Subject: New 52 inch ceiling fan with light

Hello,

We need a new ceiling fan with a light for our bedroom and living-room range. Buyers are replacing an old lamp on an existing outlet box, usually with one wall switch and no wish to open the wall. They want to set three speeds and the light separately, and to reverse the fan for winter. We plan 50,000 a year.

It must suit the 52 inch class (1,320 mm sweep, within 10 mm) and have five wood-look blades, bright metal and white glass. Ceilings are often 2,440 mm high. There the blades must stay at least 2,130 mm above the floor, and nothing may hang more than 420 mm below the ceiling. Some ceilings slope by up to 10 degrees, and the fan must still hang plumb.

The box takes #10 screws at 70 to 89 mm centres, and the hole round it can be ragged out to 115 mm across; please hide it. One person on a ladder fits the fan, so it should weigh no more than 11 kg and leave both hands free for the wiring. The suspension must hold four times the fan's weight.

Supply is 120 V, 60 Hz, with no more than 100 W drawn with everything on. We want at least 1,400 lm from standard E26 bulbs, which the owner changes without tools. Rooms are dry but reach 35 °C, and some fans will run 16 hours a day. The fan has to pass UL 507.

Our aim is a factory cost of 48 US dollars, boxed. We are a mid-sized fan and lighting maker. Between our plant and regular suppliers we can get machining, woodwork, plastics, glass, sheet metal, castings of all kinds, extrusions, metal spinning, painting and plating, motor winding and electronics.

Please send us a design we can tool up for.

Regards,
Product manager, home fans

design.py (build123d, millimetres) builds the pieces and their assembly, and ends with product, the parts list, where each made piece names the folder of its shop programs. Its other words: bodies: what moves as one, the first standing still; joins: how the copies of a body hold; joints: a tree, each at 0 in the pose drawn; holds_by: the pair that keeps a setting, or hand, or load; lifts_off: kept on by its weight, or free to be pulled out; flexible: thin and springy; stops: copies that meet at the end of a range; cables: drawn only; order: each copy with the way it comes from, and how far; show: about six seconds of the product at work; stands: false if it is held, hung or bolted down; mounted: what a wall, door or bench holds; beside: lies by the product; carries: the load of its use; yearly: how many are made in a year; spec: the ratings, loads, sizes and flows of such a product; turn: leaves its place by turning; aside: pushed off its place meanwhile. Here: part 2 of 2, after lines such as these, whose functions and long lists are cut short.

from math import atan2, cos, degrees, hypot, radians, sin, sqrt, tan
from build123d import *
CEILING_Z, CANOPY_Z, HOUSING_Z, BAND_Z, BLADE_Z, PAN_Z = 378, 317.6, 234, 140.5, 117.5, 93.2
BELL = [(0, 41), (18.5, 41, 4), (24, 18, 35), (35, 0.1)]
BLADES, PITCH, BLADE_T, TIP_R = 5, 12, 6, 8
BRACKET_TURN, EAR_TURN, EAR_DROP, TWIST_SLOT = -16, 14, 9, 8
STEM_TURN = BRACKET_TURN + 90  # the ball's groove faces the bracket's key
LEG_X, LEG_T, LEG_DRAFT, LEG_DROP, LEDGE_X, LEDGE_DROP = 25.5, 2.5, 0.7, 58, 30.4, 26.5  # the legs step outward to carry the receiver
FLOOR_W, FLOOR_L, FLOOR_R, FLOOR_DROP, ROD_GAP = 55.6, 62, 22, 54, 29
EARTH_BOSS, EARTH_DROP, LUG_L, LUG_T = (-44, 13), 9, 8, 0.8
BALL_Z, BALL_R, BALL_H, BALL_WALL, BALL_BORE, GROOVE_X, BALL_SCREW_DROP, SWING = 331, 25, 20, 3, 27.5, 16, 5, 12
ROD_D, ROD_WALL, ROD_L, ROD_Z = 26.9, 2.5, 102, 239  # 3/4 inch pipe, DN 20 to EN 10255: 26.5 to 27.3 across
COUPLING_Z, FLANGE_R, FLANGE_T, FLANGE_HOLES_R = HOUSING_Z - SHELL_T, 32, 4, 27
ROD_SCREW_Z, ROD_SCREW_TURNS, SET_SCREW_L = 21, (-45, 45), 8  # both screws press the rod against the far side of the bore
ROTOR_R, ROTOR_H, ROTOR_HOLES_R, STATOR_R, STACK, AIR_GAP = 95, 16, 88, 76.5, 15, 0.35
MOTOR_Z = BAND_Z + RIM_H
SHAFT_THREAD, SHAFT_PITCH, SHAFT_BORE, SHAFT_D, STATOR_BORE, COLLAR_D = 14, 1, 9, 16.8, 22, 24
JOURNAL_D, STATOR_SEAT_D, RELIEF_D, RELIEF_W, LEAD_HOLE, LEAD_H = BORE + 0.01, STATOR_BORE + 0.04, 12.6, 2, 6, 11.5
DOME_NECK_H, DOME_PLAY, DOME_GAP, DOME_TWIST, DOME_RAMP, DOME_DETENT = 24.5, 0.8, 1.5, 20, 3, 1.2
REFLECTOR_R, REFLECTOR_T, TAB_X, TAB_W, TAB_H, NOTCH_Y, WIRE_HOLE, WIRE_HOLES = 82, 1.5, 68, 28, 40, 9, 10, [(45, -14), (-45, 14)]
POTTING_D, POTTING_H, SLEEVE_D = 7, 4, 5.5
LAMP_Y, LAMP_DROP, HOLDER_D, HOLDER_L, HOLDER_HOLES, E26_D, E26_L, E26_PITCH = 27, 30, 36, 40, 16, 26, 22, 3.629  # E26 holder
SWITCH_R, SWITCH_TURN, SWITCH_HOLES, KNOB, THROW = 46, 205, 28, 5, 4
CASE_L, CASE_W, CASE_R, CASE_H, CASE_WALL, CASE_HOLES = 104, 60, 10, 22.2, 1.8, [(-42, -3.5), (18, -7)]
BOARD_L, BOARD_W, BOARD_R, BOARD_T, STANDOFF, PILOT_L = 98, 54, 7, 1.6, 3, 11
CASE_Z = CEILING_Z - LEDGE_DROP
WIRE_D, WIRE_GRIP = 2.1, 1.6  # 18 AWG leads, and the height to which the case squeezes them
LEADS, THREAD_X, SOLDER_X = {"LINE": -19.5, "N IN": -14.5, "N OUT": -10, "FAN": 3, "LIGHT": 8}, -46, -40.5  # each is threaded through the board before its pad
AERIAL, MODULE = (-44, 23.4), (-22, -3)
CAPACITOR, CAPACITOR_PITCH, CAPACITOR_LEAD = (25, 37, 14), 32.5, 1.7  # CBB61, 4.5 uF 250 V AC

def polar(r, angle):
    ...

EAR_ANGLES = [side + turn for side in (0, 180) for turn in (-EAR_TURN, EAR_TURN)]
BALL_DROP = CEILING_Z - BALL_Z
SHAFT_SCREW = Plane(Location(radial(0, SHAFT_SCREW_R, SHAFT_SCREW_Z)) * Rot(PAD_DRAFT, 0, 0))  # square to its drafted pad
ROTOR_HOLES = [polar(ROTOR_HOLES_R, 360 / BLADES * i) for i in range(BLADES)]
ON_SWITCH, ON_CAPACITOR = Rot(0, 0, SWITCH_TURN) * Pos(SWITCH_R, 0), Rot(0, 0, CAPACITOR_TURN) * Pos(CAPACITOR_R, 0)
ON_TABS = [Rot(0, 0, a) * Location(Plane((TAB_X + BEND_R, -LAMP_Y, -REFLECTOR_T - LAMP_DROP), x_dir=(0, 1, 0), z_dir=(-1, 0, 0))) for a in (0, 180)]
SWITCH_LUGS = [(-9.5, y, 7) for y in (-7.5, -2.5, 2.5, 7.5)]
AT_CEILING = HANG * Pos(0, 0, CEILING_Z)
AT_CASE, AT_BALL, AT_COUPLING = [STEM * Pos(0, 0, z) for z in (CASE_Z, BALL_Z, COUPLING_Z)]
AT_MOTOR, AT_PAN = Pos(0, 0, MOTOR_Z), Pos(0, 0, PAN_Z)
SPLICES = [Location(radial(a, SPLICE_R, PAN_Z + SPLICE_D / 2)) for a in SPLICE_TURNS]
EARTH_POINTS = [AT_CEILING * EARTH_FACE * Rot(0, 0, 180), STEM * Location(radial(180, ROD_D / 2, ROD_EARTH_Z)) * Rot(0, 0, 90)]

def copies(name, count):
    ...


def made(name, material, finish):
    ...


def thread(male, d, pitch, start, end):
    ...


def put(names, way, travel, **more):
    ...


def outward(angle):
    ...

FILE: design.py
ABOVE, BELOW = (0, 0, 1), (0, 0, -1)
SWITCH = "DPDT reversing slide switch 125 V 3 A"
BELL_LIFT = BALL_Z - BALL_H - HOUSING_Z - BELL[0][1]
HANG_LIFT, RING_DROP = BALL_H + BALL_DROP - FLOOR_DROP + 2, 46
LET_DOWN = {"Canopy-1": [0, 0, HOUSING_Z - CANOPY_Z]}


def at(place, *point):
    return (place * Pos(*point)).position

def wire(colour, *corners, d=WIRE_D):
    """A lead through its corners, bent round each; above the ball and outside the rod it stays with the ceiling."""
    corners, through = [Vector(c) for c in corners], []
    for k, (a, b) in enumerate(zip(corners, corners[1:])):
        way, ease = (b - a).normalized(), min(2, (b - a).length / 3)
        for p in (a + way * ease * (k > 0), b - way * ease * (k < len(corners) - 2)):
            fixed = p.Z > ROD_Z + ROD_L or p.Z > BALL_Z and hypot(p.X, p.Y) > BALL_R
            through.append(["ceiling" if fixed else "stem", list(p), list(way)])
    return {"d": d, "finish": f"{colour} plastic", "through": through}


def cables():
    """Receiver to reverse switch and lamps through rod and shaft; the switch turns the main winding round."""
    top, end, gap = CASE_WALL + STANDOFF + BOARD_T, -CASE_L / 2 - 2.5, -1.5
    in_shaft = lambda k, z: (*polar(3, 360 / 7 * k), z)
    live, neutral, main_1, main_2 = [at(AT_PAN * ON_SWITCH, *lug) for lug in SWITCH_LUGS]
    plate_1, plate_2 = [at(AT_PAN * ON_CAPACITOR, -CAPACITOR[0] / 2, y, 7) for y in (-8, 8)]
    lights, neutrals = [place.position for place in SPLICES]
    (earth, off_earth), (rod_earth, off_rod) = [[at(place, 0, y, LUG_T) for y in (LUG_L, reach)] for place, reach in zip(EARTH_POINTS, (LUG_L + 7, BALL_R - 4))]

    def out_of_case(name):
        """From its pad in a loop down through the board, and out through the clamp in the end face."""
        clamp = CASE_WALL + WIRE_GRIP / 2
        return [at(AT_CASE, x, LEADS[name], z) for x, z in ((SOLDER_X, top), (SOLDER_X, top + 5), (THREAD_X, top + 5), (THREAD_X, clamp), (end, clamp))]

    def supply(name, k):
        beside = [(end, LEADS[name], 9 + 4 * k), (end + 1, -CASE_W / 2 + 4, 9 + 4 * k), (end + 8, -CASE_W / 2 - 3, 9 + 4 * k), (4 * k - 33, -CASE_W / 2 - 3, 9 + 4 * k)]
        return [*out_of_case(name), *[at(AT_CASE, *p) for p in beside], at(AT_CASE, *beside[-1][:2], LEDGE_DROP)]

    def feed(name, k):
        beside_pins = polar(7.5, STEM_TURN + 25 * (k - 4))
        return [*out_of_case(name), at(AT_CASE, end, LEADS[name], gap), (*beside_pins, CASE_Z + gap - 1.5), (*beside_pins, ROD_Z + 2), in_shaft(k, COUPLING_Z + 3), in_shaft(k, PAN_Z + 7)]

    def winding(k, y, z):
        level = MOTOR_Z + LEAD_H + z
        return [(44, 3 * y, level), (COLLAR_D / 2 + 2, y, level), (2, y, level), in_shaft(k, level - 5), in_shaft(k, PAN_Z + 5)]

    def sleeved(i, shift=0):
        """From the back of a holder round its tab and up through a grommet: no single lead lies in the dome."""
        side, back = (1, -1)[i], at(AT_PAN * ON_TABS[i], 0, 0, -POTTING_H)
        (x, y), out = WIRE_HOLES[i], back.X + side * 5
        return [Vector(p) + Vector(0, shift, 0) for p in (back, (out, back.Y, back.Z), (out, -side * 6, PAN_Z - 14), (x, y, PAN_Z - 14), (x, y, PAN_Z + 5))]

    return [
        wire("black", *supply("LINE", 0)),
        wire("white", *supply("N IN", 1)),
        wire("black", at(AT_CASE, *AERIAL, top), *[at(AT_CASE, *xy, CASE_H - 2) for xy in (AERIAL, (42, AERIAL[1]), (42, 17), (-27, 17))], d=1),  # aerial, a quarter wave at 433 MHz
        wire("green", earth, off_earth, (off_earth.X, off_earth.Y, CEILING_Z)),
        wire("green", earth, off_earth, at(AT_CEILING, -38, 28, -34), at(AT_CEILING, -33, -27, -34), at(AT_CEILING, -21, -26, -38), off_rod, rod_earth),
        wire("black", *feed("FAN", 4), live),
        wire("white", *feed("N OUT", 3), neutrals),
        wire("blue", *feed("LIGHT", 5), lights),
        *[wire(colour, splice, (splice.X / 3, splice.Y / 3, splice.Z), (x / 2, y, splice.Z), *sleeved(i, shift)[::-1])
          for colour, splice, shift in (("blue", lights, 1.1), ("white", neutrals, -1.1)) for i, (x, y) in enumerate(WIRE_HOLES)],
        wire("white", neutrals, (-12, 5, neutral.Z), neutral),
        *[wire("white", *sleeved(i), d=SLEEVE_D) for i in (0, 1)],  # glass-silk sleeves
        wire("red", *winding(6, -1.2, -1.2), main_1, d=1.2),
        wire("yellow", *winding(0, -1.2, 1.2), main_2, d=1.2),
        wire("brown", *winding(1, 1.2, -1.2), plate_1, d=1.2),
        wire("grey", *winding(2, 1.2, 1.2), neutrals, d=1.2),
        wire("black", live, (-10, 14, live.Z), plate_2, d=1.2),
    ]


product = {
    "name": "Ceiling fan with light",
    "yearly": 50000,
    "pieces": {
        **made("Hanger bracket", "aluminium A380", "aluminium"),
        **made("Hanger ball", "PA6-GF30", "black plastic"),
        **made("Downrod", "mild steel S235", "chrome"),
        **made("Canopy", "steel DC01", "chrome"),
        **made("Trim ring", "steel DC01", "chrome"),
        **made("Coupling cover", "steel DC01", "chrome"),
        **made("Upper housing", "steel DC01", "chrome"),
        **made("Band", "steel DC01", "chrome"),
        **made("Light pan", "steel DC01", "chrome"),
        **made("Coupling", "aluminium A380", "aluminium"),
        **made("Shaft", "free-cutting steel 11SMnPb30", "steel"),
        **made("Upper motor cover", "aluminium A380", "aluminium"),
        **made("Lower motor cover", "aluminium A380", "aluminium"),
        **made("Blade seat", "steel DC01", "zinc steel"),
        **made("Blade", "plywood", "teak"),
        **made("Lower plate", "steel DC01", "zinc steel"),
        **made("Socket plate", "steel DC01", "zinc steel"),
        **made("Receiver base", "ABS V0", "black plastic"),
        **made("Receiver cover", "ABS V0", "black plastic"),
        **made("Receiver board", "FR4", "green plastic"),
        "Stator": {"bought": "wound stator of a capacitor motor, 153 x 15, 120 V 60 W, with thermal protector", "material": "steel", "finish": "copper", "grams": 2100},
        "Rotor": {"bought": "cage rotor ring 190 x 16", "material": "steel", "finish": "steel", "grams": 900,
                  "threads": [thread(False, 4, 0.7, (x, y, -ROTOR_H / 2), (x, y, ROTOR_H / 2)) for x, y in ROTOR_HOLES]},
        "Bearing inner ring": {"bought": "BEARING 6203"},
        "Bearing outer ring": {"bought": "BEARING 6203"},
        "Wave washer": {"bought": "bearing preload wave washer 39 x 32 x 0.3, free height 3", "material": "spring steel", "finish": "steel", "flexible": True},
        "Run capacitor": {"bought": "run capacitor CBB61 4.5 uF 250 V", "material": "PP", "finish": "black plastic", "grams": 20},
        "Speed capacitor": {"bought": "motor capacitor CBB61 4.5 uF 250 V AC, with pins", "material": "PP", "finish": "black plastic", "grams": 18},
        "Handset": {"bought": "five-key radio handset, 433 MHz, EV1527 code, with its battery", "material": "ABS", "finish": "white plastic", "grams": 50},
        "Reverse switch": {"bought": SWITCH, "material": "PA6", "finish": "black plastic", "grams": 6},
        "Switch slider": {"bought": SWITCH, "material": "PA6", "finish": "black plastic", "grams": 1},
        "Lamp holder": {"bought": "E26 porcelain lamp holder 120 V with potted, sleeved rear leads", "material": "porcelain", "finish": "white porcelain", "grams": 55,
                        "threads": [thread(False, E26_D, E26_PITCH, (0, 0, HOLDER_L - E26_L), (0, 0, HOLDER_L)),
                                    *[thread(False, 3, 0.5, (x * HOLDER_HOLES / 2, 0, 0), (x * HOLDER_HOLES / 2, 0, 9)) for x in (-1, 1)]]},
        "Bulb": {"bought": "LED bulb A15 E26 120 V 11 W, 1000 lm", "material": "PC", "finish": "white plastic", "grams": 30, "threads": [thread(True, E26_D, E26_PITCH, (0, 0, 0), (0, 0, E26_L))]},
        "Dome": {"bought": "frosted opal glass shade 222, twist-lock neck", "material": "glass", "finish": "opal white"},
        "Dome pad": {"bought": "self-adhesive silicone foam pad 20 x 6 x 4", "material": "foam", "finish": "white rubber"},
        "Grommet": {"bought": "rubber grommet for a 10 hole", "material": "rubber", "finish": "black rubber"},

        "Rod bush": {"bought": "flanged rubber wire bush for 3/4 inch pipe", "material": "rubber", "finish": "black rubber"},
        "Wire bush": {"bought": "flanged rubber wire bush for a 14 hole", "material": "rubber", "finish": "black rubber"},
        "Lead sleeve": {"bought": "silicone lead sleeve, bore 5", "material": "silicone", "finish": "white rubber"},
        "Wire connector": {"bought": "insulated closed-end crimp connector, 300 V", "material": "PA6", "finish": "white plastic", "grams": 1},
        "Earth lug": {"bought": "ring terminal M4", "material": "copper", "finish": "zinc steel"},

        "Power module": {"bought": "AC/DC power supply module, 120 V to 5 V, 3 W", "material": "PBT-GF30", "finish": "black plastic", "grams": 20},
        "Canopy screw": {"bought": "ISO7045 M4x8", "finish": "chrome"},
        "Clevis pin": {"bought": "grooved clevis pin 6 x 38", "material": "steel", "finish": "zinc steel"},
        **{name: {"bought": size} for size, names in {
            "ISO7045 M3x6": ["Capacitor screw", "Switch screw", "Holder screw"],
            "ISO7045 M4x6": ["Earth screw", "Pan screw", "Plate screw"],
            "ISO7045 M4x8": ["Housing screw", "Bracket earth screw"],
            "ISO7045 M4x10": ["Key screw", "Motor screw", "Seat screw"],
            "ISO7045 M5x12": ["Blade screw"], "ISO7089 M5": ["Blade washer"], "TAPPING 2.9x16": ["Receiver screw"],
            "ISO4026 M3x10": ["Ball screw"], "ISO4026 M5x8": ["Set screw"], "ISO2338 6x36": ["Ball pin"], "DIN6799 5": ["Clip"],
            "ISO4035 M14x1": ["Shaft nut"], "ISO4032 M3": ["Capacitor nut", "Switch nut"], "CLINCH M4": ["Clinch nut"], "MAGNET 6x3": ["Magnet"],
            "DIN137 M4": ["Earth lock washer", "Key lock washer", "Motor lock washer", "Seat lock washer"], "DIN137 M5": ["Blade lock washer"], "DIN137 M14": ["Shaft lock washer"],
        }.items() for name in names},
    },
    "bodies": {
        "ceiling": ["Hanger bracket-1"],
        "stem": ["Hanger ball-1", "Ball pin-1", "Ball screw-1", "Downrod-1", "Rod bush-1", "Earth lug-2", "Earth lock washer-2", "Earth screw-1", "Coupling-1", "Wire bush-1", "Clevis pin-1", "Clip-1", *copies("Set screw", 2),
                 "Key lock washer-1", "Key screw-1", "Upper housing-1", *copies("Housing screw", 4), "Shaft-1", "Lead sleeve-1", "Stator-1", *copies("Bearing inner ring", 2), "Lower plate-1", *copies("Clinch nut", 6), "Shaft lock washer-1", *copies("Shaft nut", 3),
                 "Light pan-1", *copies("Dome pad", 3), *copies("Pan screw", 3), "Socket plate-1", *copies("Plate screw", 3), *copies("Grommet", 2), *copies("Wire connector", 2), "Run capacitor-1", "Capacitor screw-1", "Capacitor nut-1", "Reverse switch-1",
                 *copies("Switch screw", 2), *copies("Switch nut", 2), *copies("Lamp holder", 2), *copies("Holder screw", 4), *copies("Bulb", 2), "Dome-1"],
        "rotor": ["Rotor-1", *copies("Bearing outer ring", 2), "Wave washer-1", "Upper motor cover-1", "Lower motor cover-1", *copies("Motor lock washer", 10), *copies("Motor screw", 10), "Band-1",
                  *copies("Blade seat", BLADES), *copies("Seat lock washer", 10), *copies("Seat screw", 10),
                  *copies("Blade", BLADES), *copies("Blade washer", 15), *copies("Blade lock washer", 15), *copies("Blade screw", 15)],
        "bell": ["Coupling cover-1"],
        "slider": ["Switch slider-1"],
    },
    "joins": [
        *[[name, "Shaft-1", "press"] for name in ["Stator-1", "Lead sleeve-1", *copies("Bearing inner ring", 2)]],
        ["Bearing outer ring-1", "Upper motor cover-1", "press"],
        ["Wire bush-1", "Coupling-1", "press"],
        *[[name, "Lower plate-1", "press"] for name in copies("Clinch nut", 6)],
        ["Rod bush-1", "Downrod-1", "press"],
        *[[name, "Hanger bracket-1", "glue"] for name in copies("Magnet", 3)],
        *[[name, "Trim ring-1", "magnet"] for name in copies("Magnet", 3)],
        *[[name, "Receiver board-1", "solder"] for name in ["Power module-1", *copies("Speed capacitor", 2)]],
        ["Receiver base-1", "Hanger bracket-1", "rests"],
        *[[name, "Light pan-1", "glue"] for name in copies("Dome pad", 3)],
        ["Dome-1", "Light pan-1", "rests"],
    ],
    "joints": [
        {"name": "plumb", "type": "ball", "on": "ceiling", "moves": "stem", "at": [0, 0, BALL_Z], "axis": [0, 0, 1], "range": {"tilt": [-SWING, SWING], "lean": [-SWING, SWING], "turn": [-4, 4]}, "lifts_off": True},
        {"name": "spin", "type": "hinge", "on": "stem", "moves": "rotor", "at": [0, 0, MOTOR_Z], "axis": [0, 0, -1]},
        {"name": "lift cover", "type": "slide", "on": "stem", "moves": "bell", "at": [0, 0, HOUSING_Z], "axis": [0, 0, 1], "range": [0, BELL_LIFT], "holds_by": "hand"},
        {"name": "reverse", "type": "slide", "on": "stem", "moves": "slider", "at": [*polar(SWITCH_R, SWITCH_TURN), PAN_Z], "axis": outward(SWITCH_TURN + 90), "range": [0, THROW],
         "holds_by": ["Switch slider-1", "Reverse switch-1"]},
    ],
    "stops": [{"joint": "lift cover", "at": 0, "between": ["Coupling cover-1", "Upper housing-1"]},
              {"joint": "lift cover", "at": BELL_LIFT, "between": ["Coupling cover-1", "Hanger ball-1"]},
              *[{"joint": "reverse", "at": end, "between": ["Switch slider-1", "Reverse switch-1"]} for end in (0, THROW)]],
    "cables": cables(),
    "order": [
        {"group": "plate", "steps": [{"put": ["Lower plate-1"]}, put(copies("Clinch nut", 6), ABOVE, 10)]},
        {"group": "pan", "steps": [{"put": ["Light pan-1"]}, put(copies("Dome pad", 3), BELOW, 30)]},
        {"group": "motor", "steps": [
            {"put": ["Shaft-1"]},
            put("Stator-1", ABOVE, 100),
            put("Lead sleeve-1", outward(0), 12),
            put(["Bearing inner ring-1", "Bearing outer ring-1"], ABOVE, 70),
            put(["Bearing inner ring-2", "Bearing outer ring-2"], BELOW, 40),
            put("Wave washer-1", BELOW, 30),
            put("Lower motor cover-1", BELOW, 60),
            put("Rotor-1", ABOVE, 90),
            put("Upper motor cover-1", ABOVE, 80),
            *[put(copies(f"Motor {name}", 10)[k:k + 5], way, 20) for k, way in ((0, ABOVE), (5, BELOW)) for name in ("lock washer", "screw")],
            put("Band-1", BELOW, 50),
            put(copies("Blade seat", BLADES), BELOW, 50),
            *[put(copies(f"Seat {name}", 10), BELOW, 50) for name in ("lock washer", "screw")],
            put("Shaft nut-3", ABOVE, 35),  # lock nut, drawn up against the coupling once the key screw is in the shaft
            put("Coupling-1", ABOVE, 30),
            *[put(f"Key {name}-1", SHAFT_SCREW.z_dir.rotate(Axis.Z, STEM_TURN), 15) for name in ("lock washer", "screw")],
            put("Wire bush-1", ABOVE, 45),
            put("Upper housing-1", ABOVE, 130),
            put(copies("Housing screw", 4), ABOVE, 40),
            put("Shaft nut-2", BELOW, 30),
            put("@plate", BELOW, 30),
            put("Shaft lock washer-1", BELOW, 30),
            put("Shaft nut-1", BELOW, 30)]},
        {"group": "rod", "steps": [
            {"put": ["Downrod-1"]},
            put("Ball pin-1", outward(STEM_TURN + 90), 40),
            put("Hanger ball-1", BELOW, 100),
            put("Ball screw-1", outward(STEM_TURN + 180), 15),
            *[put(name, outward(STEM_TURN + 180), 15) for name in ("Earth lug-2", "Earth lock washer-2", "Earth screw-1")],
            put("Rod bush-1", ABOVE, 10)]},
        {"group": "receiver", "steps": [
            {"put": ["Receiver board-1"]},
            put(["Power module-1", *copies("Speed capacitor", 2)], ABOVE, 10),
            put("Receiver base-1", BELOW, 10),
            put("Receiver cover-1", ABOVE, 30),
            put(copies("Receiver screw", 2), BELOW, 20)]},
        {"group": "bracket", "steps": [
            {"put": ["Hanger bracket-1"]},
            put(copies("Magnet", 3), BELOW, 10),
            *[put(name, BELOW, 15) for name in ("Earth lug-1", "Earth lock washer-1", "Bracket earth screw-1")]]},
        {"group": "lamps", "steps": [
            {"put": ["Socket plate-1"]},
            put(copies("Grommet", 2), ABOVE, 10),
            put("Run capacitor-1", ABOVE, 10),
            put("Capacitor screw-1", BELOW, 20),
            put("Capacitor nut-1", ABOVE, 20),
            put(["Reverse switch-1", "Switch slider-1"], ABOVE, 15),
            put(copies("Switch screw", 2), BELOW, 15),
            put(copies("Switch nut", 2), ABOVE, 15),
            put("Lamp holder-1", outward(180), 10),
            put("Lamp holder-2", outward(0), 10),
            put(copies("Holder screw", 4)[:2], outward(0), 15),
            put(copies("Holder screw", 4)[2:], outward(180), 15),
            put(copies("Wire connector", 2), ABOVE, 10)]},
        {"put": ["@motor"]},
        put("Coupling cover-1", ABOVE, 45),
        put("Trim ring-1", ABOVE, 10),
        put("@rod", ABOVE, 90),
        *[put(name, outward(STEM_TURN + a), 45, aside={"Coupling cover-1": [0, 0, BELL_LIFT - 1]})
          for name, a in (("Clevis pin-1", 90), ("Clip-1", 0), *zip(copies("Set screw", 2), ROD_SCREW_TURNS))],
        put("Canopy-1", ABOVE, 40),
        {"put": ["@bracket"], "path": [[0, 0, -HANG_LIFT], [*polar(70, STEM_TURN), 0]], "aside": {**LET_DOWN, "Trim ring-1": [0, 0, -RING_DROP]}},
        put("@receiver", outward(STEM_TURN + 180), 100, aside=LET_DOWN),
        *[put(name, outward(BRACKET_TURN + a), 15) for name, a in zip(copies("Canopy screw", 4), EAR_ANGLES)],
        *[step for i in range(BLADES) for under in [tuple(Vector(0, -sin(radians(PITCH)), -cos(radians(PITCH))).rotate(Axis.Z, 360 / BLADES * i))] for step in (
            put(f"Blade-{i + 1}", outward(360 / BLADES * i), 70),
            *[put(copies(f"Blade {name}", 15)[3 * i:3 * i + 3], under, 40) for name in ("washer", "lock washer", "screw")])],
        put("@pan", BELOW, 20),
        put(copies("Pan screw", 3), BELOW, 40),
        put("@lamps", BELOW, 50),
        put(copies("Plate screw", 3), BELOW, 50),
        put("Bulb-1", outward(180), 25),
        put("Bulb-2", outward(0), 25),
        put("Dome-1", BELOW, 60, turn={"at": [0, 0, 0], "axis": [0, 0, 1], "angle": -DOME_TWIST}),
        put("Handset-1", ABOVE, 20),
    ],
    "show": [{"light": True, "seconds": 1}, {"move": {"spin": 180}, "seconds": 1}, {"move": {"spin": 1440}, "seconds": 4, "steady": True}],
    "carries": [{"on": ["Shaft-1"], "newtons": 360}],
    "stands": False,
    "mounted": ["Hanger bracket-1"],
    "beside": ["Handset-1"],
    "spec": {"size": [None, None, CEILING_Z], "grams": 9100, "volts": 120, "watts": 84},
}
